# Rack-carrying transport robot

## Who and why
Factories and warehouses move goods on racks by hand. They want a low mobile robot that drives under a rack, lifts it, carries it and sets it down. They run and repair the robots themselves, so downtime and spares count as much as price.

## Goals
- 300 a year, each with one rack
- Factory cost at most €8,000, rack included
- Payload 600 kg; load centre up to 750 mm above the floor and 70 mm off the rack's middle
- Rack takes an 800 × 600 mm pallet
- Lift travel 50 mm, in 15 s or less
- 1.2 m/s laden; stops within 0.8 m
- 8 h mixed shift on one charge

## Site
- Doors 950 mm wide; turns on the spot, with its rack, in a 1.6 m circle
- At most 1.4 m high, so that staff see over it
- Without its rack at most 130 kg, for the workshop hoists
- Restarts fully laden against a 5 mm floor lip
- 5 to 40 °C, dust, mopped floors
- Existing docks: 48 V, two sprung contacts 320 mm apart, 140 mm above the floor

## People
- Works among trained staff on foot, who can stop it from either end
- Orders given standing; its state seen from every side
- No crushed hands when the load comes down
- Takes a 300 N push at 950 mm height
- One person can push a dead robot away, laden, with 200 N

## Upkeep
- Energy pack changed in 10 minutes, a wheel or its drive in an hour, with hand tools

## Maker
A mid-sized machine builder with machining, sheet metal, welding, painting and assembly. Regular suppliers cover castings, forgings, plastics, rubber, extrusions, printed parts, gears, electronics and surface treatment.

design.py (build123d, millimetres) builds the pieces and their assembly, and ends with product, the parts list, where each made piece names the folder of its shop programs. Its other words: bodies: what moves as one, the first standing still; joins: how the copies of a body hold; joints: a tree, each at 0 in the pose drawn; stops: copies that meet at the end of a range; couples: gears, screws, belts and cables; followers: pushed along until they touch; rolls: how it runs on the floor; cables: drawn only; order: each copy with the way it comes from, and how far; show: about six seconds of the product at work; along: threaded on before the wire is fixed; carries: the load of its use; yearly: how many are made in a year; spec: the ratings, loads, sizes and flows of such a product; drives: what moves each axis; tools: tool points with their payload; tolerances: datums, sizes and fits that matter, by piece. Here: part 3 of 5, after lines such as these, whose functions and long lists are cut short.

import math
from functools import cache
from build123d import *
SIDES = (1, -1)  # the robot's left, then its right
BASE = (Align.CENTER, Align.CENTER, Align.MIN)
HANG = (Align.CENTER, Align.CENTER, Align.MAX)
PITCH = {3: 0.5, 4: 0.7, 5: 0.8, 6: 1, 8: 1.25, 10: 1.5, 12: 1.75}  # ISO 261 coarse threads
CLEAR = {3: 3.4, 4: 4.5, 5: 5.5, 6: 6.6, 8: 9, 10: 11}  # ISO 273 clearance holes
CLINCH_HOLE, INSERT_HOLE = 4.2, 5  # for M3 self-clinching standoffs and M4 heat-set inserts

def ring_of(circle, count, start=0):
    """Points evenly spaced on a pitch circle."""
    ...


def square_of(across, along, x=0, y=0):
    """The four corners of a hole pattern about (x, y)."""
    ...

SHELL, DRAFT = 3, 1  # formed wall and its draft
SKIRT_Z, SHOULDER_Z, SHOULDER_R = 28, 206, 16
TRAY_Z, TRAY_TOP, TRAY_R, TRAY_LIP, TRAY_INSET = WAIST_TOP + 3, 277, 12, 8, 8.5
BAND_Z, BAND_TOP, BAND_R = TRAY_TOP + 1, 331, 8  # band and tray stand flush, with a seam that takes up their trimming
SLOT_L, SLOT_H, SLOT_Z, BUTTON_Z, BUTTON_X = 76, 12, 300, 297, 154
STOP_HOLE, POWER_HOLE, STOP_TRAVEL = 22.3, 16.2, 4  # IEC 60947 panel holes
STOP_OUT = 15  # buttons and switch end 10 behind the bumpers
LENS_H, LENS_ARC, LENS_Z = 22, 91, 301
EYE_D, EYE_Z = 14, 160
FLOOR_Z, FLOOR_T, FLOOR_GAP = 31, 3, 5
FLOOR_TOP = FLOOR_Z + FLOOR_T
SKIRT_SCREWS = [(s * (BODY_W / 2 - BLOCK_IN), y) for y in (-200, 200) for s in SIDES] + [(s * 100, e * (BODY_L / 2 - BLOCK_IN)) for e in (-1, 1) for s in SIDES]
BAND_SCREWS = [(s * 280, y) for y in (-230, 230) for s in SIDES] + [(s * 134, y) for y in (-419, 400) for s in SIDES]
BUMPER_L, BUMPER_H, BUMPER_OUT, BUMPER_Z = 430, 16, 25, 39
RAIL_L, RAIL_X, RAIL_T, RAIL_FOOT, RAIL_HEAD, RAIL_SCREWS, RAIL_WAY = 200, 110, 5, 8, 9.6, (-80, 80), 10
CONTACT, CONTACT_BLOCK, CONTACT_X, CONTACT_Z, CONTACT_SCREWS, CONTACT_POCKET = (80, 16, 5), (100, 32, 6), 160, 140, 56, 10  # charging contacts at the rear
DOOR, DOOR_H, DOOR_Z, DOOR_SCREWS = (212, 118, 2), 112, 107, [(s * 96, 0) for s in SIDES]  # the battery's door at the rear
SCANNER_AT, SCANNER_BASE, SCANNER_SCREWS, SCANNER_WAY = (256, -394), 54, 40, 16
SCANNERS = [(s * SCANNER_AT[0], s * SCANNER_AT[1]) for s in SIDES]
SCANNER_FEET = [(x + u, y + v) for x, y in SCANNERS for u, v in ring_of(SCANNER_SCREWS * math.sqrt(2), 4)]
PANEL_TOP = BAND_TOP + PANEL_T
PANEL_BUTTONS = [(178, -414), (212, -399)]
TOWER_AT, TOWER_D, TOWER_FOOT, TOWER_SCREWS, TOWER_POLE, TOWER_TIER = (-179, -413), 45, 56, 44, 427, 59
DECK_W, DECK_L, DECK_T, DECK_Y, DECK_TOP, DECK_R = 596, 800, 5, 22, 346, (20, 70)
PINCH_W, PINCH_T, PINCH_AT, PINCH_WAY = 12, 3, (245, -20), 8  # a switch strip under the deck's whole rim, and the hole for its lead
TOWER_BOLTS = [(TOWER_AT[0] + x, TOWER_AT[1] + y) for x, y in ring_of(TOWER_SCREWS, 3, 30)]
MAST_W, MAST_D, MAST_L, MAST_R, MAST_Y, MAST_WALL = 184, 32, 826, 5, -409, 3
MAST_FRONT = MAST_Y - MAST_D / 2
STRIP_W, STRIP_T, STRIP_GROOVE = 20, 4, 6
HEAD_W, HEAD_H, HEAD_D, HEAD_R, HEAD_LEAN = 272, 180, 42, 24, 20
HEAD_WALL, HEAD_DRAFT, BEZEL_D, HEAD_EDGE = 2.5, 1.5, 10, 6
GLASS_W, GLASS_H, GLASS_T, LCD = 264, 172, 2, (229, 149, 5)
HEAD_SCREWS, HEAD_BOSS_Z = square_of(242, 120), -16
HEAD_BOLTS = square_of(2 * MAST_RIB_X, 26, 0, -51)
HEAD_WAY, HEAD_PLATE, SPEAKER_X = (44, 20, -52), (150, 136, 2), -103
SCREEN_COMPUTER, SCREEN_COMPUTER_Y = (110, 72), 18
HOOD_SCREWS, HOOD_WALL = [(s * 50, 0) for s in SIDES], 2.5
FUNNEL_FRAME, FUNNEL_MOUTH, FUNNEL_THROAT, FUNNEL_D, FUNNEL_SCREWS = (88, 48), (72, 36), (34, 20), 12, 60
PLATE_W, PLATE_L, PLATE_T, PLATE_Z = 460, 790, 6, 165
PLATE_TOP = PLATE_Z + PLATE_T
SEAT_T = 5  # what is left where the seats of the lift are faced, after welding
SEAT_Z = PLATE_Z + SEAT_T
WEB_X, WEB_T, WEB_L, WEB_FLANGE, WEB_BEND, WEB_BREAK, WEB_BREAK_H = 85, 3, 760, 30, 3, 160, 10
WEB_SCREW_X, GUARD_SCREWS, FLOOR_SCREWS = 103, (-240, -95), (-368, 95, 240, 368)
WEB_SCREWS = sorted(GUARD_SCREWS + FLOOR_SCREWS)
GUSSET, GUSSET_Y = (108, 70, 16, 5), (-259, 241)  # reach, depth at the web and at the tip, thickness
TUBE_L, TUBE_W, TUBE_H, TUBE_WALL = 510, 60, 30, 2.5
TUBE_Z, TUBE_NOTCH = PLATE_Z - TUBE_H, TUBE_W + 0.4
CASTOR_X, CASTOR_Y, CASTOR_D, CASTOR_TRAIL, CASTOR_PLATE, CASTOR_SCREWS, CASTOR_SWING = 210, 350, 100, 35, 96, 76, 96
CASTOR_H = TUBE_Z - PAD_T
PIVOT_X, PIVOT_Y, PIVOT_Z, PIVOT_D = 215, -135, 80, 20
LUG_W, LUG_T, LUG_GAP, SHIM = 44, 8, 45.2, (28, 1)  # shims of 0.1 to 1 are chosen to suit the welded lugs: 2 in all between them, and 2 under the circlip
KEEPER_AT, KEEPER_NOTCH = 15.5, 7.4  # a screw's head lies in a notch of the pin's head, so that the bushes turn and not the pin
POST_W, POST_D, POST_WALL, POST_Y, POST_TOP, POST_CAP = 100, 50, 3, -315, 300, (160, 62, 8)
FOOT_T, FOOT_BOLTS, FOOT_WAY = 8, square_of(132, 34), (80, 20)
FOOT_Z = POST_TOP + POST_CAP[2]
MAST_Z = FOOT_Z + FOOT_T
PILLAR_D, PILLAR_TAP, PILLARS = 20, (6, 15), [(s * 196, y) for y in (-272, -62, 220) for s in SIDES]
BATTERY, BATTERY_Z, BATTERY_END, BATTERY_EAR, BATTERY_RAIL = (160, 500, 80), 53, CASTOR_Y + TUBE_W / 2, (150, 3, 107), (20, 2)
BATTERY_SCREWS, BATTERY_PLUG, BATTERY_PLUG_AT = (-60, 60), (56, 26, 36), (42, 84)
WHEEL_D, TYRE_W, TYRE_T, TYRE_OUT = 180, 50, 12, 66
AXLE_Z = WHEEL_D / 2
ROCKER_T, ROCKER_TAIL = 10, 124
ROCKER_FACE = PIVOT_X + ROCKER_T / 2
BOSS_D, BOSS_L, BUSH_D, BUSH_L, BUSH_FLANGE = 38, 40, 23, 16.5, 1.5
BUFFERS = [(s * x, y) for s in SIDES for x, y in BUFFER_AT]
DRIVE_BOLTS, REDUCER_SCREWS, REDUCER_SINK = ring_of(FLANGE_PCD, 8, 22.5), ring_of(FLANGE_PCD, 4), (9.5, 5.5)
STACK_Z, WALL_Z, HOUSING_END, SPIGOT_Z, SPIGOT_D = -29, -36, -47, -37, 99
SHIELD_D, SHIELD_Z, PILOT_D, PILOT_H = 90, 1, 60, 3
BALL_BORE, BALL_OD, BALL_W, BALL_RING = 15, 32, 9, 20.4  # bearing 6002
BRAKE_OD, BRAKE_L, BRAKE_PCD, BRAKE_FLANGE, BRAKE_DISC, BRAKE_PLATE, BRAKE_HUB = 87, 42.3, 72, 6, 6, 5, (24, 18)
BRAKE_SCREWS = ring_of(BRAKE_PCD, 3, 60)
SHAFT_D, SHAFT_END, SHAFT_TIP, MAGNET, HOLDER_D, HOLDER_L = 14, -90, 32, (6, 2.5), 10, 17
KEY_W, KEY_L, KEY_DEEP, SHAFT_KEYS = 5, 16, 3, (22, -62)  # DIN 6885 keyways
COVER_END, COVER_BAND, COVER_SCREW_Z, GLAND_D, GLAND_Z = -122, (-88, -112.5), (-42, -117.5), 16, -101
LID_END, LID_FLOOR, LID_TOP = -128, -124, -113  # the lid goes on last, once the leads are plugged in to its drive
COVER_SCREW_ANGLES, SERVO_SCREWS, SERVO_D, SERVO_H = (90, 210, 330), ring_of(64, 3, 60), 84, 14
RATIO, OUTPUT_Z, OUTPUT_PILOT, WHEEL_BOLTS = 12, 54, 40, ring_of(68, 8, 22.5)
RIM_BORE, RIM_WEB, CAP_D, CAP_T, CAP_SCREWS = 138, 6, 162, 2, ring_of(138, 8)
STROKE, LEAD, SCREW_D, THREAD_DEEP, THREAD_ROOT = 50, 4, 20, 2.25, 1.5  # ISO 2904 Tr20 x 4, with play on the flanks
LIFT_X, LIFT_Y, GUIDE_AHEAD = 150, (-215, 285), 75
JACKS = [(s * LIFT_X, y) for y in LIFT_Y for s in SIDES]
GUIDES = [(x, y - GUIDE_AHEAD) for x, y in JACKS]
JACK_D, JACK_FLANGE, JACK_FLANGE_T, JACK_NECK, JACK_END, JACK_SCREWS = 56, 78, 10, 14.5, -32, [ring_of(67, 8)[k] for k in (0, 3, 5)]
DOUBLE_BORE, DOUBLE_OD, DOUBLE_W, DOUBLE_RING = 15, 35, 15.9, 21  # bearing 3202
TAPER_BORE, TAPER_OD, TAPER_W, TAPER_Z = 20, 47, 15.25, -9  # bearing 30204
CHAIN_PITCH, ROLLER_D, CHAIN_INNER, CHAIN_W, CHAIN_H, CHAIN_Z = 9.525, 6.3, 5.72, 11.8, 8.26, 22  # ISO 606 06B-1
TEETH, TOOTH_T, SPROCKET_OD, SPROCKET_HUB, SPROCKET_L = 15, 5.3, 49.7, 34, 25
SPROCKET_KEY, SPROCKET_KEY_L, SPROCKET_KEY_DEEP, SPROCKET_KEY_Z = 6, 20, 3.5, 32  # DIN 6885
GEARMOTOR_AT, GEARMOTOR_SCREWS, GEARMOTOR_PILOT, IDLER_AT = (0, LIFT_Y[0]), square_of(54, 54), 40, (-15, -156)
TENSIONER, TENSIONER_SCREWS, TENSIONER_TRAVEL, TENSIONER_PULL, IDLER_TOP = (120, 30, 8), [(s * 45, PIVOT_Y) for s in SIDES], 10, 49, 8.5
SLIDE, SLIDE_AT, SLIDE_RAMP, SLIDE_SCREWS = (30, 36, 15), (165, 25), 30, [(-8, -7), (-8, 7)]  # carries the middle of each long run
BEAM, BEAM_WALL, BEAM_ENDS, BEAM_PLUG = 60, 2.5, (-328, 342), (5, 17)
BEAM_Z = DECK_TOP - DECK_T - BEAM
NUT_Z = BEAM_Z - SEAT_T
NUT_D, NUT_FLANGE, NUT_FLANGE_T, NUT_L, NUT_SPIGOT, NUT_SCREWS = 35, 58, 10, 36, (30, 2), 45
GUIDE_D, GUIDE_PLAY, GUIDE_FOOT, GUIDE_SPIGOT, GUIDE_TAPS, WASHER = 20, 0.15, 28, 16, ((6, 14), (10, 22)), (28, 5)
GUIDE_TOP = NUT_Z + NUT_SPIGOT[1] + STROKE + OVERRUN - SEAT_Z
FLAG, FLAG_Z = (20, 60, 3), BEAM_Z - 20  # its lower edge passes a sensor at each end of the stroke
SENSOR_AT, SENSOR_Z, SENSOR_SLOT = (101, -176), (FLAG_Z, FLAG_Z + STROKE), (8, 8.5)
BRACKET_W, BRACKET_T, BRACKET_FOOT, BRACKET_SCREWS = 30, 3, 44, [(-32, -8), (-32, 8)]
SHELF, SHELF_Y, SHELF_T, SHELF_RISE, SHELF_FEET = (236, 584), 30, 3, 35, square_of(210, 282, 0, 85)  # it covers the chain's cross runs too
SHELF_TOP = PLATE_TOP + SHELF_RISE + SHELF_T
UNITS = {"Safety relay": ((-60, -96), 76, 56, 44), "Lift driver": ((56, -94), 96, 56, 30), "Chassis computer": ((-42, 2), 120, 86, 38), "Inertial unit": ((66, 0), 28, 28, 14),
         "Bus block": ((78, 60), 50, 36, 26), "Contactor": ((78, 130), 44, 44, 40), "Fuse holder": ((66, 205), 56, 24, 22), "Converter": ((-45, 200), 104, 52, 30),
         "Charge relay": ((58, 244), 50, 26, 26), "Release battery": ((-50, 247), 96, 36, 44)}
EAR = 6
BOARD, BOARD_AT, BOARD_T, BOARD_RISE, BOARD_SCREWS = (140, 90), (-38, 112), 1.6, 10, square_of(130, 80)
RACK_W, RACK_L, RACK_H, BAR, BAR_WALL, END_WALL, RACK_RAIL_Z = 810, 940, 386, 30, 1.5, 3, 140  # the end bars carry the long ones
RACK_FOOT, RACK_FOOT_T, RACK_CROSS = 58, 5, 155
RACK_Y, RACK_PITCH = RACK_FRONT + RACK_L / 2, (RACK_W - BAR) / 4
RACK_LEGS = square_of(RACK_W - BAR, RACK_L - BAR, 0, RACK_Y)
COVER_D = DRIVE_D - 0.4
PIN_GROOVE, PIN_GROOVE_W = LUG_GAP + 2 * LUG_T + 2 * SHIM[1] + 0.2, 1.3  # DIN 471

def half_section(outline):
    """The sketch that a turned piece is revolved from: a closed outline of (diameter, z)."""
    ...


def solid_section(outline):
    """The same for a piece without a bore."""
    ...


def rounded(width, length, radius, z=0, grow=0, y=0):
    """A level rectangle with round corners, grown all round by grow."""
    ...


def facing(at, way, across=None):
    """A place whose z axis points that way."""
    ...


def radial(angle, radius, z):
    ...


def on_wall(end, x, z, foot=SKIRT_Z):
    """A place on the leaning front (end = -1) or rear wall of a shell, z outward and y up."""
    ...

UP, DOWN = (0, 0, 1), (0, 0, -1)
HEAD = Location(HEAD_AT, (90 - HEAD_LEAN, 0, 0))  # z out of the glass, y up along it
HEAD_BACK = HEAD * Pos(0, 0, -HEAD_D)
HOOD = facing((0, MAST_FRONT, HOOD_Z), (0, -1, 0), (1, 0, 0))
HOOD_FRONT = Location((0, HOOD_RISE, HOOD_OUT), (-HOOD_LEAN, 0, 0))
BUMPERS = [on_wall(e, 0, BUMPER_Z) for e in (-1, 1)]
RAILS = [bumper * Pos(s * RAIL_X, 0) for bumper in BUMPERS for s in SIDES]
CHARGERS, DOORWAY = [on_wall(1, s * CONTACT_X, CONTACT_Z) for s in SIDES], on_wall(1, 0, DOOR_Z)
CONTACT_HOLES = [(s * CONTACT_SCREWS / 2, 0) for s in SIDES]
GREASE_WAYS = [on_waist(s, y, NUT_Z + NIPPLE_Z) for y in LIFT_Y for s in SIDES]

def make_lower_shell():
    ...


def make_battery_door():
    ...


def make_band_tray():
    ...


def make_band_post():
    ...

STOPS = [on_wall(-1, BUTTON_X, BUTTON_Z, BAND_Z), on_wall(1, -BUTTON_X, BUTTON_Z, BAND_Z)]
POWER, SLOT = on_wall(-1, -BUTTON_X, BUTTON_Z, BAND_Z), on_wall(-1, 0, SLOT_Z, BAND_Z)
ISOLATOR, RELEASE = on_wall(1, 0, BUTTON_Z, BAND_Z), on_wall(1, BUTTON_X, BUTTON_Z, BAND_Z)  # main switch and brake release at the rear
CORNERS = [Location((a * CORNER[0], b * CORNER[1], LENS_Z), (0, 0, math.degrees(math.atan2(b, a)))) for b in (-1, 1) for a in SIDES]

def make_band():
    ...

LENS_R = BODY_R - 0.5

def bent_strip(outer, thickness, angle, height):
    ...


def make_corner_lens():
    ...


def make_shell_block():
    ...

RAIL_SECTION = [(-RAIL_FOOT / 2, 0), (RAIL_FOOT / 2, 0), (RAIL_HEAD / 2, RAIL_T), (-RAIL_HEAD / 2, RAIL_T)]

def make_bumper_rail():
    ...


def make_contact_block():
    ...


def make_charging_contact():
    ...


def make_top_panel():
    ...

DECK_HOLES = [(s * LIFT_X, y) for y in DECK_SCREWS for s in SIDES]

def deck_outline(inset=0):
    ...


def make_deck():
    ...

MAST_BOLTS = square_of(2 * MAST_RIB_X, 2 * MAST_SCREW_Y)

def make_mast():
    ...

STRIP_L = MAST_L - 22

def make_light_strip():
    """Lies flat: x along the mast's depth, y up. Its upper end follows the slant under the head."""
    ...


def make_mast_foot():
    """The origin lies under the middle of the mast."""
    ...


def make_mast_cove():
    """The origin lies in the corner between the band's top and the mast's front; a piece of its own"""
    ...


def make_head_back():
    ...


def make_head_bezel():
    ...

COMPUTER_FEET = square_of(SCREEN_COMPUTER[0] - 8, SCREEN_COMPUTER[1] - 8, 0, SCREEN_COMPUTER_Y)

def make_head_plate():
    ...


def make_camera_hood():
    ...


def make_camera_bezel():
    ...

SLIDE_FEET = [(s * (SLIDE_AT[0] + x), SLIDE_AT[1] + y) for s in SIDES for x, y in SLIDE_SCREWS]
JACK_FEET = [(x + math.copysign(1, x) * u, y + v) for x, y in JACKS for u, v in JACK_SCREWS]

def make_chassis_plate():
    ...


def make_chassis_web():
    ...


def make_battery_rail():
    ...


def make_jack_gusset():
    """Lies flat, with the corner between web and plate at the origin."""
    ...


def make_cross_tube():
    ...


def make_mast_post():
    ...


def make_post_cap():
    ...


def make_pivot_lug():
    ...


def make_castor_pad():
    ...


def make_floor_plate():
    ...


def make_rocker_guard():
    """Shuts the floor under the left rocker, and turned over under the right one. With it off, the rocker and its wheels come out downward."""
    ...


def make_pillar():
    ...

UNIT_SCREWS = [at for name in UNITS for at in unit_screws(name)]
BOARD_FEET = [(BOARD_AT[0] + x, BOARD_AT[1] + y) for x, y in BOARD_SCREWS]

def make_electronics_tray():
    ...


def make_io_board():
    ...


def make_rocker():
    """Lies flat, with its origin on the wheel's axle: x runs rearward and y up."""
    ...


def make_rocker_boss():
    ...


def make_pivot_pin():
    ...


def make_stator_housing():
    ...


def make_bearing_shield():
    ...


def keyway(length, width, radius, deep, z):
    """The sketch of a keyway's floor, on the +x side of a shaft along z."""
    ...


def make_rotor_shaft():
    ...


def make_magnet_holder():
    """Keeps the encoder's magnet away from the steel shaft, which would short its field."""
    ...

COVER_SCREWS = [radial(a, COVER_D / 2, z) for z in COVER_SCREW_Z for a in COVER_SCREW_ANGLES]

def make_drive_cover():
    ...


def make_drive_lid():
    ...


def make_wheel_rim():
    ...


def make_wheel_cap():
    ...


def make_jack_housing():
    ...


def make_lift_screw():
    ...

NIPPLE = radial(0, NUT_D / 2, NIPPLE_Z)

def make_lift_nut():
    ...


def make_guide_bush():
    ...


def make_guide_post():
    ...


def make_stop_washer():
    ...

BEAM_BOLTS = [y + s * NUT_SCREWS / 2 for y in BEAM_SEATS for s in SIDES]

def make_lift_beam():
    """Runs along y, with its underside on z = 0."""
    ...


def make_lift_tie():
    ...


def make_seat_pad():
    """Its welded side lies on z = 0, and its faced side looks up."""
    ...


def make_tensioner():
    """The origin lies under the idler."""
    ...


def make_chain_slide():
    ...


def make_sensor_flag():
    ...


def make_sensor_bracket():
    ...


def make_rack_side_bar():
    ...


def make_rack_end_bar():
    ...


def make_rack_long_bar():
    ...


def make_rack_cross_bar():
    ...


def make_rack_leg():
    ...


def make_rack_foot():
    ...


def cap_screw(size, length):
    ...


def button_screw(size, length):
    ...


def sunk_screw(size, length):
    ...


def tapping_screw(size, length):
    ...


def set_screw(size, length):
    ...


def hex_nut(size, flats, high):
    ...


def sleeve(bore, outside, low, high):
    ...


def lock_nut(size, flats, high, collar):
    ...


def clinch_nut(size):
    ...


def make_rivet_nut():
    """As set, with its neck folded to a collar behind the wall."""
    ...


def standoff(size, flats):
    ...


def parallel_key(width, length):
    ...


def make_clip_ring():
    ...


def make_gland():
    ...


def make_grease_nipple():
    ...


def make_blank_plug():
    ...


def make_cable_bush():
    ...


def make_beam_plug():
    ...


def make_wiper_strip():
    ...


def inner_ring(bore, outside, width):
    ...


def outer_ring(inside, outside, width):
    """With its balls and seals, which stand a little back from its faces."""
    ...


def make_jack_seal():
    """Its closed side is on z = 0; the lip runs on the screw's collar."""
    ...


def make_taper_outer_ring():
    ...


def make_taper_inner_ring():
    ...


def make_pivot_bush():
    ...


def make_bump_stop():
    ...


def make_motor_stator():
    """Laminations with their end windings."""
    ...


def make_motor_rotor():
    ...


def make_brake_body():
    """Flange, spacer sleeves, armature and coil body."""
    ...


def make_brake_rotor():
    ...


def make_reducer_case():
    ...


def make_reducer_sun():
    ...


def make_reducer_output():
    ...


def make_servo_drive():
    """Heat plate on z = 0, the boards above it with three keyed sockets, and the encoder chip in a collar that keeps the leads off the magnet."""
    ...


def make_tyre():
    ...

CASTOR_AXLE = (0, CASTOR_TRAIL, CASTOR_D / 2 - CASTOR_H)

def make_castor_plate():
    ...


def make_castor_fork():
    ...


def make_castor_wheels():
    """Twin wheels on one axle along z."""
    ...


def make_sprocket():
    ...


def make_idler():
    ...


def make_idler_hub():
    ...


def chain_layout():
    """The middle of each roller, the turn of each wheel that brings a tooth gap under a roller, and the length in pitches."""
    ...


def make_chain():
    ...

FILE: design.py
def make_gearmotor_case():
    """Hangs under z = 0: worm box, motor, then brake and encoder."""
    with BuildPart() as case:
        with Locations((9, 0)):
            Box(98, 80, 63, align=HANG)
        fillet(case.edges().filter_by(Axis.Y), 5)
        with Locations(facing((28, -40, -33), (0, -1, 0), (1, 0, 0))):
            add(extrude(rounded(58, 58, 8), 90, mode=Mode.PRIVATE))
            Cylinder(27, 125, align=BASE)
        Cylinder(GEARMOTOR_PILOT / 2, SEAT_T, align=BASE)
        Hole(SCREW_D / 2 + 0.03, 50)
        with Locations(*GEARMOTOR_SCREWS):
            Hole(3, 14)
    return case.part


def make_gearmotor_shaft():
    seat = CHAIN_Z - TOOTH_T / 2
    with BuildPart() as shaft:
        revolve(solid_section([(SCREW_D, -49.95 - SEAT_T), (SCREW_D, 0.05), (26, 0.05), (26, seat), (SCREW_D - 0.01, seat), (SCREW_D - 0.01, seat + SPROCKET_L + 1, 0.7)]), Axis.Z)
        extrude(keyway(SPROCKET_KEY_L, SPROCKET_KEY, SCREW_D / 2, SPROCKET_KEY_DEEP, SPROCKET_KEY_Z), SPROCKET_KEY, mode=Mode.SUBTRACT)
    return shaft.part


# ---------------------------------------------------------------- bought: electrics

BEZEL_H, STOP_DEEP, SWITCH_DEEP, RELEASE_DEEP = 1.5, 47, 50, 34  # before and behind the band's face


def make_battery():
    """The origin lies under the middle of its rear face, which has the ear, a handle and the keyed socket for load and charger."""
    with BuildPart() as battery:
        Box(*BATTERY, align=(Align.CENTER, Align.MAX, Align.MIN))
        fillet(battery.edges().filter_by(Axis.Y), 4)
        Box(*BATTERY_EAR, align=(Align.CENTER, Align.MIN, Align.MIN))
        with Locations((-36, BATTERY_EAR[1], BATTERY[2] / 2)):
            Box(76, 34, 12, align=(Align.CENTER, Align.MIN, Align.CENTER))
            Box(64, 27, 12, align=(Align.CENTER, Align.MIN, Align.CENTER), mode=Mode.SUBTRACT)
        with Locations((BATTERY_PLUG_AT[0], BATTERY_EAR[1], BATTERY_PLUG_AT[1] - BATTERY_Z)):
            add(plug_nose(), mode=Mode.SUBTRACT)
        with Locations(*[facing((x, 0, TUBE_Z + TUBE_H / 2 - BATTERY_Z), (0, 1, 0)) for x in BATTERY_SCREWS]):
            Hole(4, 2 * BATTERY_EAR[1])
    return battery.part


def plug_nose():
    """One corner is cut off, as a key; the latch's barb is on top."""
    top = BATTERY_PLUG[2] / 2 - 5
    with BuildPart() as nose:
        Box(BATTERY_PLUG[0] - 10, 12, 2 * top, align=(Align.CENTER, Align.MAX, Align.CENTER))
        chamfer(nose.edges().filter_by(Axis.Y)[0], 6)
        with BuildSketch(Plane.YZ):
            Polygon((-11, top), (-7, top), (-7, top + 0.6), align=None)
        extrude(amount=6, both=True)
    return nose.part


def make_battery_plug():
    with BuildPart() as plug:
        Box(*BATTERY_PLUG, align=(Align.CENTER, Align.MIN, Align.CENTER))
        fillet(plug.edges().filter_by(Axis.Y), 3)
        add(plug_nose())
    return plug.part


def make_switch_body():
    with BuildPart() as body:
        revolve(half_section([(14.1, BEZEL_H), (28, BEZEL_H, 0.5), (28, 0), (22, 0), (22, -13), (12, -13), (12, -10), (18.1, -10), (18.1, -2), (14.1, -2)]), Axis.Z)
    return body.part


def make_switch_knob():
    with BuildPart() as knob:
        revolve(solid_section([(18, -5), (18, -2.1), (14, -2.1), (14, BEZEL_H + 0.3), (36, BEZEL_H + 0.3), (36, 5, 1)]), Axis.Z)
        extrude(rounded(9, 34, 3, 5), STOP_OUT - 5)
        with Locations(facing((0, 9, 10), (1, 0, 0))):  # for the padlock
            Hole(2.75, 6)
    return knob.part


def make_switch_contacts():
    with BuildPart() as contacts:
        extrude(rounded(54, 36, 3, -13), 13 - SWITCH_DEEP)
        revolve(half_section([(9, -13), (12, -13), (12, -10), (12.8, -10), (11.4, -7), (9, -7)]), Axis.Z)  # it latches in the switch's barrel
    return contacts.part


def make_pinch_strip():
    with BuildPart() as strip:
        extrude(deck_outline(), PINCH_T)
        extrude(deck_outline(PINCH_W), PINCH_T, mode=Mode.SUBTRACT)
    return strip.part

def housed_unit(name, fins=0):
    """An electronic unit in its case, with a screw ear at each end and a row of terminals on top."""
    _, length, width, height = UNITS[name]
    with BuildPart() as unit:
        extrude(rounded(length, width, 3), height - 6)
        extrude(rounded(length + 4 * EAR, 14, 4), 2)
        with Locations((0, 0, height - 6)):
            Box(length - 8, 12, 6, align=BASE)
            if fins:
                with GridLocations(0, (width - 4) / (fins - 1), 1, fins):
                    Box(length - 8, 2, 5, align=BASE)
        with GridLocations(length + 2 * EAR, 0, 2, 1):
            Hole(CLEAR[4] / 2)
    return unit.part


def make_scanner():
    with BuildPart() as scanner:
        extrude(rounded(SCANNER_BASE, SCANNER_BASE, 5), 10)
        revolve(solid_section([(45, 10), (44, 22), (41, 24), (38, 51, 2)]), Axis.Z)
        with GridLocations(SCANNER_SCREWS, SCANNER_SCREWS, 2, 2):
            Hole(CLEAR[3] / 2)
    return scanner.part


RING_T, RING_BARREL, RING_END = 0.8, 4, 17.8


def make_ring_terminal():
    with BuildPart() as ring:
        with BuildSketch():
            Circle(4.75)
            Rectangle(7.1, 3.4, align=(Align.MIN, Align.CENTER))
            Circle(2.65, mode=Mode.SUBTRACT)
        extrude(amount=RING_T)
        with BuildSketch(Plane.YZ.offset(6.5)):
            with Locations((0, RING_BARREL / 2)):
                Circle(RING_BARREL / 2)
        extrude(amount=RING_END - 6.5)
    return ring.part


def make_lift_sensor():
    with BuildPart() as sensor:
        revolve(solid_section([(7, 14), (7, 12), (8, 12), (8, -18), (6, -18), (6, -22)]), Axis.Z)
    return sensor.part


def make_stop_body():
    with BuildPart() as body:
        revolve(half_section([(18.1, BEZEL_H), (28, BEZEL_H, 0.5), (28, 0), (22, 0), (22, -13), (0, -13), (0, -6 - STOP_TRAVEL), (18.1, -6 - STOP_TRAVEL)]), Axis.Z)
    return body.part


def make_stop_head():
    with BuildPart() as head:
        revolve(solid_section([(18, -6), (18, BEZEL_H + STOP_TRAVEL), (38, BEZEL_H + STOP_TRAVEL, 1), (38, STOP_OUT)]), Axis.Z)
        fillet(head.edges().group_by(Axis.Z)[-1], 7)
    return head.part


def make_stop_contacts():
    with BuildPart() as contacts:
        extrude(rounded(29, 29, 2, -13), -6)
        with Locations((0, 0, -19)):
            with GridLocations(10, 0, 2, 1):
                Box(9.7, 38, STOP_DEEP - 19, align=HANG)
    return contacts.part


def push_button(size, deep=16):
    with BuildPart() as button:
        revolve(solid_section([(size - 3, 1), (size - 3, 1.5), (size + 2, 1.5, 1), (size + 2, 0), (size, 0), (size, -12), (size - 3, -12), (size - 3, -deep)]), Axis.Z)
    return button.part


def make_bumper():
    with BuildPart() as bumper:
        with BuildSketch(Plane.YZ) as section:
            Rectangle(BUMPER_H, BUMPER_OUT, align=(Align.CENTER, Align.MIN))
            fillet(section.vertices().group_by(Axis.Y)[-1], 6)
            Polygon(*[(y + math.copysign(0.1, y), z * 1.02) for y, z in RAIL_SECTION], align=None, mode=Mode.SUBTRACT)
        extrude(amount=BUMPER_L / 2, both=True)
    return bumper.part


def make_colour_camera():
    with BuildPart() as camera:
        extrude(rounded(30, 30, 3, -SHELL), -11)
        with Locations((0, 0, -SHELL)):
            Cylinder(EYE_D / 2 - 0.2, SHELL, align=BASE)
    return camera.part


def make_obstacle_camera():
    with BuildPart() as camera:
        extrude(rounded(SLOT_L + 16, 22, 3, -SHELL), -13)
        with BuildSketch(Plane.XY.offset(-SHELL)):
            SlotOverall(SLOT_L - 0.6, SLOT_H - 0.6)
        extrude(amount=SHELL - 1)
    return camera.part


def make_depth_camera():
    with BuildPart() as camera:
        extrude(rounded(44, 26, 3), -12)
        extrude(rounded(FUNNEL_SCREWS + 8, 10, 3), -1.5)
        with GridLocations(FUNNEL_SCREWS, 0, 2, 1):
            Hole(1.2)
    return camera.part


def make_touchscreen():
    with BuildPart() as screen:
        extrude(rounded(GLASS_W, GLASS_H, HEAD_R - 4), -GLASS_T)
        extrude(rounded(*LCD[:2], 2, -GLASS_T), -LCD[2])
    return screen.part


def make_screen_computer():
    with BuildPart() as computer:
        Box(*SCREEN_COMPUTER, BOARD_T, align=BASE)
        Box(44, 40, 11, align=BASE)
        with Locations((0, 8 - SCREEN_COMPUTER[1] / 2)):
            Box(76, 12, 9, align=BASE)
        with GridLocations(SCREEN_COMPUTER[0] - 8, SCREEN_COMPUTER[1] - 8, 2, 2):
            Hole(1.6)
    return computer.part


def make_speaker():
    with BuildPart() as speaker:
        revolve(half_section([(44, 0), (52, 0), (52, 3), (34, 12), (34, 22), (0, 22), (0, 8), (16, 8)]), Axis.Z)
    return speaker.part


TOWER_BASE, TOWER_PLUG = 103, 8
TOWER_TIERS = [TOWER_POLE + TOWER_BASE + k * TOWER_TIER for k in range(4)]


def tower_plug(bore=0):
    """The stack light's sections latch on to one another"""
    with BuildPart() as plug:
        revolve(half_section([(bore, 0), (12, 0), (12, TOWER_PLUG - 3), (12.6, TOWER_PLUG - 2.7), (11.4, TOWER_PLUG), (bore, TOWER_PLUG)]), Axis.Z)
    return plug.part


def make_tower_pole():
    with BuildPart() as pole:
        add(Pos(0, 0, TOWER_POLE - PANEL_TOP) * tower_plug(8))
        revolve(half_section([(8, -9), (11.5, -9), (11.5, 0), (TOWER_FOOT, 0), (TOWER_FOOT, 5, 1), (34, 5), (34, 24), (15, 24), (15, TOWER_POLE - PANEL_TOP), (8, TOWER_POLE - PANEL_TOP)]), Axis.Z)
        fillet(pole.edges().filter_by(GeomType.CIRCLE).filter_by_position(Axis.Z, 23, 25).sort_by(SortBy.RADIUS)[-1], 9)  # the domed foot
        with Locations(*ring_of(TOWER_SCREWS, 3, 30)):
            Hole(CLEAR[4] / 2)
    return pole.part


def tower_section(height, below=0, above=0):
    with BuildPart() as tier:
        Cylinder(TOWER_D / 2, height, align=BASE)
        for edge, radius in ((0, below), (-1, above)):
            if radius:
                fillet(tier.edges().filter_by(GeomType.CIRCLE).sort_by(Axis.Z)[edge], radius)
        add(tower_plug(), mode=Mode.SUBTRACT)
        if not above:
            add(Pos(0, 0, height) * tower_plug())
    return tier.part


def slab(length, width, thickness):
    with BuildPart() as part:
        Box(length, width, thickness, align=BASE)
    return part.part


# ---------------------------------------------------------------- places

DRIVES = [facing((s * ROCKER_FACE, 0, AXLE_Z), (s, 0, 0), (0, 1, 0)) for s in SIDES]
PIVOTS = [facing((s * PIVOT_X, PIVOT_Y, PIVOT_Z), (s, 0, 0), (0, 1, 0)) for s in SIDES]
PINS = [facing((s * (PIVOT_X - LUG_GAP / 2 - LUG_T), PIVOT_Y, PIVOT_Z), (-s, 0, 0), UP) for s in SIDES]
CASTORS = [Pos(x, y, CASTOR_H) for x, y in square_of(2 * CASTOR_X, 2 * CASTOR_Y)]
TURNS, TOOTH = chain_layout()[1], 360 / TEETH
OUTWARD = {at: 180 * (at[0] < 0) for at in JACKS + [GEARMOTOR_AT]}  # a jack's nipple and outer screw point away from the middle
HOUSINGS, NUTS = ([Location((*at, z), (0, 0, OUTWARD[at])) for at in JACKS] for z in (SEAT_Z, NUT_Z))
SPINDLES = [Location((*at, SEAT_Z), (0, 0, TURNS[at] + TOOTH * round((turn - TURNS[at]) / TOOTH))) for at, turn in OUTWARD.items()]
BEAM_PLUGS = [facing((s * LIFT_X, y, BEAM_Z + BEAM / 2), (0, e, 0), (1, 0, 0)) for e, y in zip((-1, 1), BEAM_ENDS) for s in SIDES]
NUT_BOLTS = [(s * LIFT_X, y) for s in SIDES for y in BEAM_BOLTS]
BATTERY_NUTS = [facing((x, BATTERY_END, TUBE_Z + TUBE_H / 2), (0, 1, 0)) for x in BATTERY_SCREWS]
PLUG = Pos(BATTERY_PLUG_AT[0], BATTERY_END + BATTERY_EAR[1], BATTERY_PLUG_AT[1])
FUNNEL = HOOD * HOOD_FRONT
# Behind the shell each contact's screw has a washer, a nut and a lock nut; the inner two have a ring terminal between the nuts.
STUDS = [charger * Pos(x, y, -SHELL) * Rot(180, 0, -90) for charger in CHARGERS for x, y in CONTACT_HOLES]
WIRED = (0, 3)
RINGS = [STUDS[k] * Pos(0, 0, 3.5) for k in WIRED]
DOOR_BLOCKS = [DOORWAY * Pos(x, y, -SHELL) * Rot(180, 0, 90) for x, y in DOOR_SCREWS]
WEB_NUTS = [(s * WEB_SCREW_X, y) for s in SIDES for y in WEB_SCREWS]
SHIM_Z = [BOSS_L / 2 + BUSH_FLANGE, -BOSS_L / 2 - BUSH_FLANGE - SHIM[1], LUG_GAP / 2 + LUG_T, LUG_GAP / 2 + LUG_T + SHIM[1]]
HEAD_FLOOR = HEAD_BACK * Pos(0, 0, HEAD_WALL)
FLIP = Rot(180, 0, 0)
ALONG_X, ALONG_Y = Location(Plane.YZ), Rot(-90, 0, 0)
RACK_TOP = RACK_H - BAR / 2
BOARD_Z = SHELF_TOP - SHELF_T + BOARD_RISE


def over(places, z):
    return [Pos(x, y, z) for x, y in places]


def under(places, z):
    return [Pos(x, y, z) * FLIP for x, y in places]


def each(frames, places):
    return [frame * place for frame in frames for place in places]


def copies(piece, places):
    return [place * piece for place in places]


if __name__ == "__main__":
    tier, rivet_nut, stop_nut = tower_section(TOWER_TIER), make_rivet_nut(), sleeve(22, 29, -SHELL - 6, -SHELL)
    motor_bearings = each(DRIVES, [Pos(0, 0, WALL_Z - BALL_W), Pos(0, 0, SHIELD_Z)])
    sensors = [facing((*SENSOR_AT, z), (1, 0, 0)) for z in SENSOR_Z]
    washer, thin_nut, small_clinch_nut = sleeve(5.3, 10, 0, 1), hex_nut(5, 8, 2.5), clinch_nut(4)
    assembly = Compound(children=[
        Pos(0, 0, PLATE_Z) * make_chassis_plate(),  # Chassis plate-1
        *copies(make_chassis_web(), [Location((s * WEB_X, 0, FLOOR_TOP), (0, 0, 90 - 90 * s)) for s in SIDES]),  # Chassis web
        *copies(clinch_nut(5), over(WEB_NUTS, FLOOR_TOP + WEB_T)),  # Web nut
        *copies(make_battery_rail(), [facing((s * WEB_X, BATTERY_END - BATTERY[1] / 2, BATTERY_Z - BATTERY_RAIL[1]), (0, s, 0), (-s, 0, 0)) for s in SIDES]),  # Battery rail
        *copies(make_cross_tube(), [Pos(0, y, TUBE_Z + TUBE_H / 2) * ALONG_X for y in (PIVOT_Y, CASTOR_Y)]),  # Cross tube
        *copies(make_jack_gusset(), [Location((s * (WEB_X + WEB_T), y, PLATE_Z), (90, 90 - 90 * s, 0)) for y in GUSSET_Y for s in SIDES]),  # Jack gusset
        *copies(make_pivot_lug(), [Pos(s * PIVOT_X + x, PIVOT_Y, PIVOT_Z) * ALONG_X for s in SIDES for x in (LUG_GAP / 2, -LUG_GAP / 2 - LUG_T)]),  # Pivot lug
        *copies(make_castor_pad(), CASTORS),  # Castor pad
        Pos(0, POST_Y, (POST_TOP + PLATE_TOP) / 2) * make_mast_post(),  # Mast post-1
        Pos(0, POST_Y, POST_TOP) * make_post_cap(),  # Post cap-1
        *copies(make_bump_stop(), under(BUFFERS, PLATE_Z)),  # Bump stop
        *copies(make_pillar(), over(PILLARS, PLATE_TOP)),  # Pillar
        *copies(cap_screw(6, 16), under(PILLARS, PLATE_Z)),  # Pillar screw

        *copies(make_rocker(), [Pos(s * PIVOT_X, 0, AXLE_Z) * ALONG_X for s in SIDES]),  # Rocker
        *copies(make_rocker_boss(), PIVOTS),  # Rocker boss
        *copies(make_pivot_bush(), each(PIVOTS, [Pos(0, 0, BOSS_L / 2), Pos(0, 0, -BOSS_L / 2) * FLIP])),  # Pivot bush
        *copies(make_pivot_pin(), PINS),  # Pivot pin
        *copies(cap_screw(4, 6), each(PINS, [Pos(KEEPER_AT, 0)])),  # Keeper screw
        *copies(sleeve(PIVOT_D, SHIM[0], 0, SHIM[1]), each(PIVOTS, [Pos(0, 0, z) for z in SHIM_Z])),  # Pivot shim
        *copies(make_clip_ring(), each(PINS, [Pos(0, 0, -PIN_GROOVE - 1.25)])),  # Circlip
        *copies(make_castor_plate(), CASTORS),  # Castor plate
        *copies(make_castor_fork(), CASTORS),  # Castor fork
        *copies(make_castor_wheels(), each(CASTORS, [Pos(CASTOR_AXLE) * ALONG_X])),  # Castor wheels
        *copies(cap_screw(8, 16), each(CASTORS, under(square_of(CASTOR_SCREWS, CASTOR_SCREWS), -5))),  # Castor screw

        *copies(make_stator_housing(), DRIVES),  # Stator housing
        *copies(make_motor_stator(), each(DRIVES, [Pos(0, 0, STACK_Z)])),  # Motor stator
        *copies(make_motor_rotor(), each(DRIVES, [Pos(0, 0, STACK_Z)])),  # Motor rotor
        *copies(make_rotor_shaft(), DRIVES),  # Rotor shaft
        *copies(inner_ring(BALL_BORE, BALL_RING, BALL_W), motor_bearings),  # Motor bearing inner ring
        *copies(outer_ring(BALL_RING, BALL_OD, BALL_W), motor_bearings),  # Motor bearing outer ring
        *copies(make_bearing_shield(), DRIVES),  # Bearing shield
        *copies(parallel_key(KEY_W, KEY_L), each(DRIVES, [radial(0, SHAFT_D / 2 - KEY_DEEP, z) for z in SHAFT_KEYS])),  # Rotor key
        *copies(make_magnet_holder(), each(DRIVES, [Pos(0, 0, SHAFT_END)])),  # Magnet holder
        *copies(sleeve(0, MAGNET[0], 0, MAGNET[1]), each(DRIVES, [Pos(0, 0, SHAFT_END - HOLDER_L)])),  # Encoder magnet
        *copies(make_brake_body(), each(DRIVES, [Pos(0, 0, HOUSING_END) * FLIP])),  # Brake body
        *copies(make_brake_rotor(), each(DRIVES, [Pos(0, 0, HOUSING_END) * FLIP])),  # Brake rotor
        *copies(cap_screw(4, 50), each(DRIVES, under(BRAKE_SCREWS, HOUSING_END - BRAKE_L))),  # Brake screw
        *copies(make_reducer_case(), DRIVES),  # Reducer case
        *copies(make_reducer_sun(), DRIVES),  # Reducer sun
        *copies(make_reducer_output(), DRIVES),  # Reducer output
        *copies(cap_screw(5, 14), each(DRIVES, under(REDUCER_SCREWS, REDUCER_SINK[1]))),  # Reducer screw
        *copies(cap_screw(6, 30), each(DRIVES, under(DRIVE_BOLTS, -ROCKER_T))),  # Drive bolt
        *copies(make_drive_cover(), DRIVES),  # Drive cover
        *copies(make_drive_lid(), DRIVES),  # Drive lid
        *copies(button_screw(3, 8), each(DRIVES, COVER_SCREWS)),  # Cover screw
        *copies(make_servo_drive(), each(DRIVES, [Pos(0, 0, LID_FLOOR)])),  # Servo drive
        *copies(button_screw(3, 10), each(DRIVES, under(SERVO_SCREWS, LID_END))),  # Servo screw
        *copies(make_gland(), each(DRIVES, [radial(0, COVER_D / 2, GLAND_Z)])),  # Cable gland
        *copies(make_wheel_rim(), DRIVES),  # Wheel rim
        *copies(make_tyre(), each(DRIVES, [Pos(0, 0, TYRE_OUT - TYRE_W)])),  # Tyre
        *copies(button_screw(6, 16), each(DRIVES, over(WHEEL_BOLTS, OUTPUT_Z + RIM_WEB))),  # Wheel bolt
        *copies(make_wheel_cap(), each(DRIVES, [Pos(0, 0, TYRE_OUT)])),  # Wheel cap
        *copies(button_screw(3, 8), each(DRIVES, over(CAP_SCREWS, TYRE_OUT + CAP_T))),  # Cap screw

        *copies(make_jack_housing(), HOUSINGS),  # Jack housing
        *copies(cap_screw(5, 14), under(JACK_FEET, PLATE_Z)),  # Jack screw
        *copies(make_taper_outer_ring(), over(JACKS, SEAT_Z + TAPER_Z)),  # Taper bearing outer ring
        *copies(make_taper_inner_ring(), over(JACKS, SEAT_Z + TAPER_Z)),  # Taper bearing inner ring
        *copies(make_jack_seal(), under(JACKS, SEAT_Z + JACK_NECK)),  # Jack seal
        *copies(outer_ring(DOUBLE_RING, DOUBLE_OD, DOUBLE_W), over(JACKS, SEAT_Z + JACK_END)),  # Jack bearing outer ring
        *copies(inner_ring(DOUBLE_BORE, DOUBLE_RING, DOUBLE_W), over(JACKS, SEAT_Z + JACK_END)),  # Jack bearing inner ring
        *copies(make_lift_screw(), SPINDLES[:4]),  # Lift screw
        *copies(lock_nut(12, 18, 10.8, 3.6), under(JACKS, SEAT_Z + JACK_END)),  # Lock nut
        *copies(make_sprocket(), each(SPINDLES, [Pos(0, 0, CHAIN_Z)])),  # Sprocket
        *copies(parallel_key(SPROCKET_KEY, SPROCKET_KEY_L), each(SPINDLES, [radial(0, SCREW_D / 2 - SPROCKET_KEY_DEEP, SPROCKET_KEY_Z)])),  # Sprocket key
        *copies(set_screw(5, 5), each(SPINDLES, [radial(0, SCREW_D / 2 - SPROCKET_KEY_DEEP + SPROCKET_KEY + 5, CHAIN_Z + SPROCKET_L / 2)])),  # Set screw
        Pos(*GEARMOTOR_AT, PLATE_Z) * make_gearmotor_case(),  # Gearmotor case-1
        SPINDLES[4] * make_gearmotor_shaft(),  # Gearmotor shaft-1
        *copies(button_screw(6, 16), each(over([GEARMOTOR_AT], PLATE_TOP), over(GEARMOTOR_SCREWS, 0))),  # Gearmotor screw
        Pos(*IDLER_AT, PLATE_TOP) * make_tensioner(),  # Tensioner-1
        *copies(washer, over(TENSIONER_SCREWS, PLATE_TOP + TENSIONER[2])),  # Tensioner washer
        *copies(cap_screw(5, 16), over(TENSIONER_SCREWS, PLATE_TOP + TENSIONER[2] + 1)),  # Tensioner screw
        Pos(*IDLER_AT, SEAT_Z + CHAIN_Z) * make_idler_hub(),  # Idler hub-1
        Location((*IDLER_AT, SEAT_Z + CHAIN_Z), (0, 0, TURNS[IDLER_AT])) * make_idler(),  # Idler-1
        Pos(*IDLER_AT, PLATE_TOP) * FLIP * sunk_screw(10, 45),  # Idler bolt-1
        Pos(*IDLER_AT, SEAT_Z + CHAIN_Z + IDLER_TOP) * lock_nut(10, 16, 8.4, 3),  # Idler nut-1
        *copies(make_chain_slide(), [Location((s * SLIDE_AT[0], SLIDE_AT[1], PLATE_TOP), (0, 0, 90 - 90 * s)) for s in SIDES]),  # Chain slide
        *copies(cap_screw(4, 20), over(SLIDE_FEET, PLATE_TOP + SLIDE[2])),  # Slide screw
        Pos(0, 0, SEAT_Z + CHAIN_Z) * make_chain(),  # Chain-1
        *copies(make_guide_post(), over(GUIDES, SEAT_Z)),  # Guide post
        *copies(sleeve(10.5, 28, 0, 4), under(GUIDES, PLATE_Z)),  # Post washer
        *copies(cap_screw(10, 20), under(GUIDES, PLATE_Z - 4)),  # Post screw
        *copies(make_stop_washer(), over(GUIDES, SEAT_Z + GUIDE_TOP)),  # Stop washer
        *copies(sunk_screw(6, 16), over(GUIDES, SEAT_Z + GUIDE_TOP + WASHER[1])),  # Stop screw
        *copies(make_lift_nut(), NUTS),  # Lift nut
        *copies(make_grease_nipple(), each(NUTS, [NIPPLE])),  # Grease nipple
        *copies(make_guide_bush(), over(GUIDES, NUT_Z)),  # Guide bush
        *copies(make_lift_beam(), [Pos(s * LIFT_X, 0, BEAM_Z) for s in SIDES]),  # Lift beam
        *copies(make_lift_tie(), [Pos(0, y, BEAM_Z + BEAM / 2) * ALONG_X for y in LIFT_Y]),  # Lift tie
        *copies(make_seat_pad(), under([(x, y - GUIDE_AHEAD / 2) for x, y in JACKS], BEAM_Z)),  # Seat pad
        *copies(make_beam_plug(), BEAM_PLUGS),  # Beam plug
        Pos(LIFT_X - BEAM / 2 - FLAG[2], SENSOR_AT[1], FLAG_Z) * ALONG_X * make_sensor_flag(),  # Sensor flag-1
        *copies(rivet_nut, over(DECK_HOLES, BEAM_Z + BEAM) + BATTERY_NUTS),  # Rivet nut
        *copies(cap_screw(5, 16), under(NUT_BOLTS, NUT_Z - NUT_FLANGE_T)),  # Nut screw
        Pos(0, 0, DECK_TOP - DECK_T) * make_deck(),  # Deck-1
        *copies(sunk_screw(6, 20), over(DECK_HOLES, DECK_TOP)),  # Deck screw
        Location((*SENSOR_AT, PLATE_TOP), (0, 0, 180)) * make_sensor_bracket(),  # Sensor bracket-1
        *copies(button_screw(5, 8), each(over([SENSOR_AT], PLATE_TOP), over(BRACKET_SCREWS, BRACKET_T))),  # Bracket screw
        *copies(make_lift_sensor(), sensors),  # Lift sensor
        *copies(hex_nut(8, 13, 4), [sensor * Pos(0, 0, z) for z in (0, -BRACKET_T - 4) for sensor in sensors]),  # Sensor nut

        *copies(standoff(4, 7), over(SHELF_FEET, PLATE_TOP)),  # Tray standoff
        Pos(0, 0, SHELF_TOP - SHELF_T) * make_electronics_tray(),  # Electronics tray-1
        *copies(button_screw(4, 8), over(SHELF_FEET, SHELF_TOP)),  # Tray screw
        Pos(*UNITS["Safety relay"][0], SHELF_TOP) * housed_unit("Safety relay"),  # Safety relay-1
        Pos(*UNITS["Lift driver"][0], SHELF_TOP) * housed_unit("Lift driver", 6),  # Lift driver-1
        Pos(*UNITS["Chassis computer"][0], SHELF_TOP) * housed_unit("Chassis computer", 10),  # Chassis computer-1
        Pos(*UNITS["Inertial unit"][0], SHELF_TOP) * housed_unit("Inertial unit"),  # Inertial unit-1
        Pos(*UNITS["Bus block"][0], SHELF_TOP) * housed_unit("Bus block"),  # Bus block-1
        Pos(*UNITS["Contactor"][0], SHELF_TOP) * housed_unit("Contactor"),  # Contactor-1
        Pos(*UNITS["Fuse holder"][0], SHELF_TOP) * housed_unit("Fuse holder"),  # Fuse holder-1
        Pos(*UNITS["Converter"][0], SHELF_TOP) * housed_unit("Converter", 6),  # Converter-1
        Pos(*UNITS["Charge relay"][0], SHELF_TOP) * housed_unit("Charge relay"),  # Charge relay-1
        Pos(*UNITS["Release battery"][0], SHELF_TOP) * housed_unit("Release battery"),  # Release battery-1
        *copies(small_clinch_nut, under(UNIT_SCREWS, SHELF_TOP - SHELF_T)),  # Tray nut
        *copies(button_screw(4, 8), over(UNIT_SCREWS, SHELF_TOP + 2)),  # Unit screw
        *copies(sleeve(3, CLINCH_HOLE, 0, BOARD_RISE), over(BOARD_FEET, SHELF_TOP - SHELF_T)),  # Board standoff
        Pos(*BOARD_AT, BOARD_Z) * make_io_board(),  # IO board-1
        *copies(button_screw(3, 6), over(BOARD_FEET, BOARD_Z + BOARD_T)),  # Board screw
        Pos(0, 0, FLOOR_Z) * make_floor_plate(),  # Floor plate-1
        *copies(make_rocker_guard(), [Location((0, 0, FLOOR_Z + FLOOR_T / 2), (0, 90 - 90 * s, 0)) for s in SIDES]),  # Rocker guard
        *copies(button_screw(5, 8), under([(s * WEB_SCREW_X, y) for y in FLOOR_SCREWS + GUARD_SCREWS for s in SIDES], FLOOR_Z)),  # Floor screw
        Pos(0, BATTERY_END, BATTERY_Z) * make_battery(),  # Battery-1
        *copies(sleeve(6.4, 18, 0, 1.6), each(BATTERY_NUTS, [Pos(0, 0, BATTERY_EAR[1])])),  # Ear washer
        *copies(cap_screw(6, 20), each(BATTERY_NUTS, [Pos(0, 0, BATTERY_EAR[1] + 1.6)])),  # Battery screw
        PLUG * make_battery_plug(),  # Battery plug-1

        Pos() * make_lower_shell(),  # Lower shell-1
        *copies(make_shell_block(), [Location((x, y, FLOOR_TOP), (0, 0, 90 * (abs(x) > abs(y)))) for x, y in SKIRT_SCREWS] + DOOR_BLOCKS),  # Shell block
        *copies(sleeve(4, INSERT_HOLE, -8, 0), under(SKIRT_SCREWS, FLOOR_TOP) + each(DOOR_BLOCKS, [FLIP]) + over(BAND_SCREWS, BAND_TOP - SHELL) + under(BAND_SCREWS, TRAY_Z + SHELL)),  # Insert
        *copies(button_screw(4, 10), under(SKIRT_SCREWS, FLOOR_Z)),  # Skirt screw
        DOORWAY * make_battery_door(),  # Battery door-1
        *copies(button_screw(4, 12), each([DOORWAY], over(DOOR_SCREWS, DOOR[2]))),  # Door screw
        *copies(make_blank_plug(), GREASE_WAYS),  # Grease plug
        *copies(make_bumper_rail(), RAILS),  # Bumper rail
        *copies(button_screw(4, 8), each(RAILS, under([(x, 0) for x in RAIL_SCREWS], -SHELL))),  # Rail screw
        *copies(make_bumper(), BUMPERS),  # Bumper
        *copies(make_contact_block(), CHARGERS),  # Contact block
        *copies(make_charging_contact(), each(CHARGERS, [Pos(0, 0, CONTACT_BLOCK[2])])),  # Charging contact
        *copies(sunk_screw(5, 25), each(CHARGERS, over(CONTACT_HOLES, CONTACT_BLOCK[2] + CONTACT[2]))),  # Contact screw
        *copies(thin_nut, each(CHARGERS, under(CONTACT_HOLES, CONTACT_BLOCK[2])) + each(STUDS, [Pos(0, 0, 1)])),  # Contact nut
        *copies(washer, STUDS),  # Contact washer
        *copies(make_ring_terminal(), RINGS),  # Ring terminal
        *copies(lock_nut(5, 8, 4.7, 1.5), [stud * Pos(0, 0, 3.5 + RING_T * (k in WIRED)) for k, stud in enumerate(STUDS)]),  # Contact lock nut

        on_wall(-1, 0, EYE_Z) * make_colour_camera(),  # Colour camera-1
        *copies(standoff(3, 5.5), over(SCANNER_FEET, PLATE_TOP)),  # Scanner standoff
        *copies(make_scanner(), [Location((*at, SHOULDER_Z), (0, 0, 45)) for at in SCANNERS]),  # Scanner
        *copies(button_screw(3, 16), over(SCANNER_FEET, SHOULDER_Z + 10)),  # Scanner screw
        Pos() * make_band_tray(),  # Band tray-1
        Pos() * make_band(),  # Band-1
        *copies(make_band_post(), over(BAND_SCREWS, TRAY_Z + SHELL)),  # Band post
        *copies(sleeve(4.3, 12, 0, 1), under(BAND_SCREWS, TRAY_Z)),  # Band tray washer
        *copies(button_screw(4, 12), under(BAND_SCREWS, TRAY_Z - 1)),  # Band tray screw
        *copies(make_corner_lens(), CORNERS),  # Corner lens
        *copies(bent_strip(LENS_R - SHELL, 2, LENS_ARC - 5, 12), CORNERS),  # Corner LED strip
        *copies(make_stop_body(), STOPS),  # Stop button body
        *copies(make_stop_head(), STOPS),  # Stop button head
        *copies(stop_nut, STOPS),  # Stop button nut
        *copies(make_stop_contacts(), STOPS),  # Stop button contacts
        POWER * push_button(16),  # Power button-1
        POWER * Pos(0, 0, -SHELL) * FLIP * hex_nut(16, 19, 3),  # Power button nut-1
        ISOLATOR * make_switch_body(),  # Main switch-1
        ISOLATOR * make_switch_knob(),  # Main switch knob-1
        ISOLATOR * stop_nut,  # Main switch nut-1
        ISOLATOR * make_switch_contacts(),  # Main switch contacts-1
        RELEASE * push_button(22, RELEASE_DEEP),  # Release button-1
        RELEASE * Pos(0, 0, -SHELL) * FLIP * hex_nut(22, 25, 3),  # Release button nut-1
        SLOT * make_obstacle_camera(),  # Obstacle camera-1
        *copies(slab(22, 100, 1.5), [Pos(s * 262, 120, TRAY_Z + SHELL) for s in SIDES]),  # Antenna
        Pos(0, 0, BAND_TOP) * make_top_panel(),  # Top panel-1
        Pos(0, 0, PANEL_TOP) * make_pinch_strip(),  # Pinch strip-1
        Pos(0, 0, PANEL_TOP) * make_wiper_strip(),  # Wiper strip-1
        *copies(button_screw(6, 16), over(PILLARS, PANEL_TOP)),  # Panel screw
        *copies(button_screw(4, 16), over(BAND_SCREWS, PANEL_TOP)),  # Band screw
        *copies(push_button(12), over(PANEL_BUTTONS, PANEL_TOP)),  # Panel button
        *copies(hex_nut(12, 14, 3), under(PANEL_BUTTONS, BAND_TOP)),  # Panel button nut
        Pos(*TOWER_AT, PANEL_TOP) * make_tower_pole(),  # Stack light pole-1
        Pos(*TOWER_AT, TOWER_POLE) * tower_section(TOWER_BASE, below=8),  # Stack light base-1
        Pos(*TOWER_AT, TOWER_TIERS[0]) * tier,  # Stack light green-1
        Pos(*TOWER_AT, TOWER_TIERS[1]) * tier,  # Stack light amber-1
        Pos(*TOWER_AT, TOWER_TIERS[2]) * tier,  # Stack light red-1
        Pos(*TOWER_AT, TOWER_TIERS[3]) * tower_section(15, above=7),  # Stack light cap-1
        *copies(small_clinch_nut, under(TOWER_BOLTS, BAND_TOP)),  # Stack light nut
        *copies(button_screw(4, 12), over(TOWER_BOLTS, PANEL_TOP + 5)),  # Stack light screw

        Pos(0, MAST_Y, MAST_Z) * make_mast(),  # Mast-1
        Pos(0, MAST_Y, FOOT_Z) * make_mast_foot(),  # Mast foot-1
        Pos(0, MAST_FRONT, BAND_TOP) * make_mast_cove(),  # Mast cove-1
        *copies(cap_screw(6, 25), under([(x, y + MAST_Y) for x, y in MAST_BOLTS], FOOT_Z)),  # Mast screw
        *copies(cap_screw(8, 16), over([(x, y + POST_Y) for x, y in FOOT_BOLTS], MAST_Z)),  # Foot bolt
        *copies(make_light_strip(), [Pos(s * (MAST_W - STRIP_T) / 2, MAST_Y, MAST_Z) * ALONG_X for s in SIDES]),  # Light strip
        *copies(slab(STRIP_GROOVE - STRIP_T, 12, STRIP_L - 60), [Pos(s * (MAST_W - STRIP_GROOVE - STRIP_T) / 2, MAST_Y, MAST_Z) for s in SIDES]),  # Mast LED strip
        HOOD * make_cable_bush(),  # Cable bush-1
        HOOD * make_camera_hood(),  # Camera hood-1
        *copies(tapping_screw(2.9, 9.5), each([HOOD], under(HOOD_SCREWS, -MAST_WALL))),  # Hood screw
        FUNNEL * make_camera_bezel(),  # Camera bezel-1
        FUNNEL * Pos(0, 0, 1.5 - FUNNEL_D) * make_depth_camera(),  # Depth camera-1
        *copies(tapping_screw(2.2, 6.5), each([FUNNEL], under([(s * FUNNEL_SCREWS / 2, 0) for s in SIDES], -FUNNEL_D))),  # Camera screw
        HEAD * make_head_back(),  # Head back-1
        HEAD_FLOOR * make_head_plate(),  # Head plate-1
        *copies(button_screw(5, 12), each([HEAD_FLOOR], over(HEAD_BOLTS, HEAD_PLATE[2]))),  # Head bolt
        *copies(sleeve(3, CLINCH_HOLE, 0, 8), each([HEAD_FLOOR], over(COMPUTER_FEET, 0))),  # Head standoff
        HEAD_FLOOR * Pos(0, SCREEN_COMPUTER_Y, 8) * make_screen_computer(),  # Screen computer-1
        *copies(button_screw(3, 6), each([HEAD_FLOOR], over(COMPUTER_FEET, 8 + BOARD_T))),  # Computer screw
        HEAD_FLOOR * Pos(SPEAKER_X, 0) * make_speaker(),  # Speaker-1
        HEAD * make_head_bezel(),  # Head bezel-1
        HEAD * make_touchscreen(),  # Touchscreen-1
        *copies(tapping_screw(2.9, 9.5), each([HEAD], under(HEAD_SCREWS, HEAD_BOSS_Z - HEAD_WALL))),  # Head screw

        *copies(make_rack_side_bar(), [facing((s * (RACK_W - BAR) / 2, RACK_Y, RACK_TOP), (0, 1, 0), (s, 0, 0)) for s in SIDES]),  # Rack side bar
        *copies(make_rack_end_bar(), [facing((0, RACK_Y + e * (RACK_L - BAR) / 2, RACK_TOP), (1, 0, 0), (0, e, 0)) for e in (-1, 1)]),  # Rack end bar
        *copies(make_rack_long_bar(), [Pos(k * RACK_PITCH, RACK_Y, RACK_TOP) * ALONG_Y for k in (-1, 0, 1)] + [Pos(s * (RACK_W - BAR) / 2, RACK_Y, RACK_RAIL_Z) * ALONG_Y for s in SIDES]),  # Rack long bar
        *copies(make_rack_cross_bar(), [Pos((k - 1.5) * RACK_PITCH, RACK_Y + e * RACK_CROSS, RACK_TOP) * ALONG_X for e in (-1, 1) for k in range(4)]),  # Rack cross bar
        *copies(make_rack_leg(), over(RACK_LEGS, (RACK_H - BAR + RACK_FOOT_T) / 2)),  # Rack leg
        *copies(make_rack_foot(), over(RACK_LEGS, 0)),  # Rack foot
    ])


def made(name, material, finish, **more):
    return {name: {"folder": name.lower().replace(" ", "_"), "material": material, "finish": finish, **more}}


def bought(name, what, material, finish, grams, **more):
    return {name: {"bought": what, "material": material, "finish": finish, "grams": grams, **more}}


def thread(male, d, start, end, pitch=None):
    return {"male": male, "d": d, "pitch": pitch or PITCH[d], "from": list(start), "to": list(end)}


def tapped(d, places, start, end):
    return [thread(False, d, (x, y, start), (x, y, end)) for x, y in places]


def of(name, count, group=1):
    """The names of count copies of a piece: the first lot, the second, and so on."""
    return [f"{name}-{(group - 1) * count + k}" for k in range(1, count + 1)]


def nth(k, *names):
    return [f"{name}-{k}" for name in names]


STEEL, ALU, SHEET_ALU, WHITE, BLACK, FRAME = "mild steel S235", "aluminium 6061-T6", "aluminium 5052-H32", "#e4e4e4 plastic", "#2b2b2b paint", "dark grey paint"
MOTOR, BRAKE = "frameless torque motor 85 x 23, bore 51, 2.4 N m, 48 V 10.5 A", "spring-applied brake 4 N m, 24 V 20 W, bore 14, 87 x 42.3, flange"
REDUCER, CASTOR = "planetary wheel reducer 12:1, 80 N m, sealed output bearings for 5 kN", "twin-wheel swivel castor 100 x 54 polyurethane, trail 35, 350 kg"
GEARMOTOR, IDLER = "brushless motor 48 V 200 W with 40:1 worm gearbox, brake and encoder, 15 N m", "idler sprocket 06B-1, 15 teeth, on a ball bearing"
TAPER, STOP = "taper roller bearing 30204, 20 x 47 x 15.25", "low-profile emergency stop 22 mm, 38 mm head, twist release, two NC contacts"
TOWER, DOUBLE = "LED stack light 45 mm on a pole, red amber green, 24 V 4 W", "double-row angular contact ball bearing 3202-2RS, 15 x 35 x 15.9"
SWITCH, RELEASE_BUTTON = "padlockable battery isolator 60 V DC 100 A for a 22 mm hole", "latching stainless button for a 22 mm hole, one NO and one NC contact, 24 V 5 A"
POWER_BUTTON, PANEL_BUTTON = "short stainless button for a 16 mm hole, one NO contact, 24 V 1 A", "short stainless button for a 12 mm hole, one NO contact, 24 V 1 A"
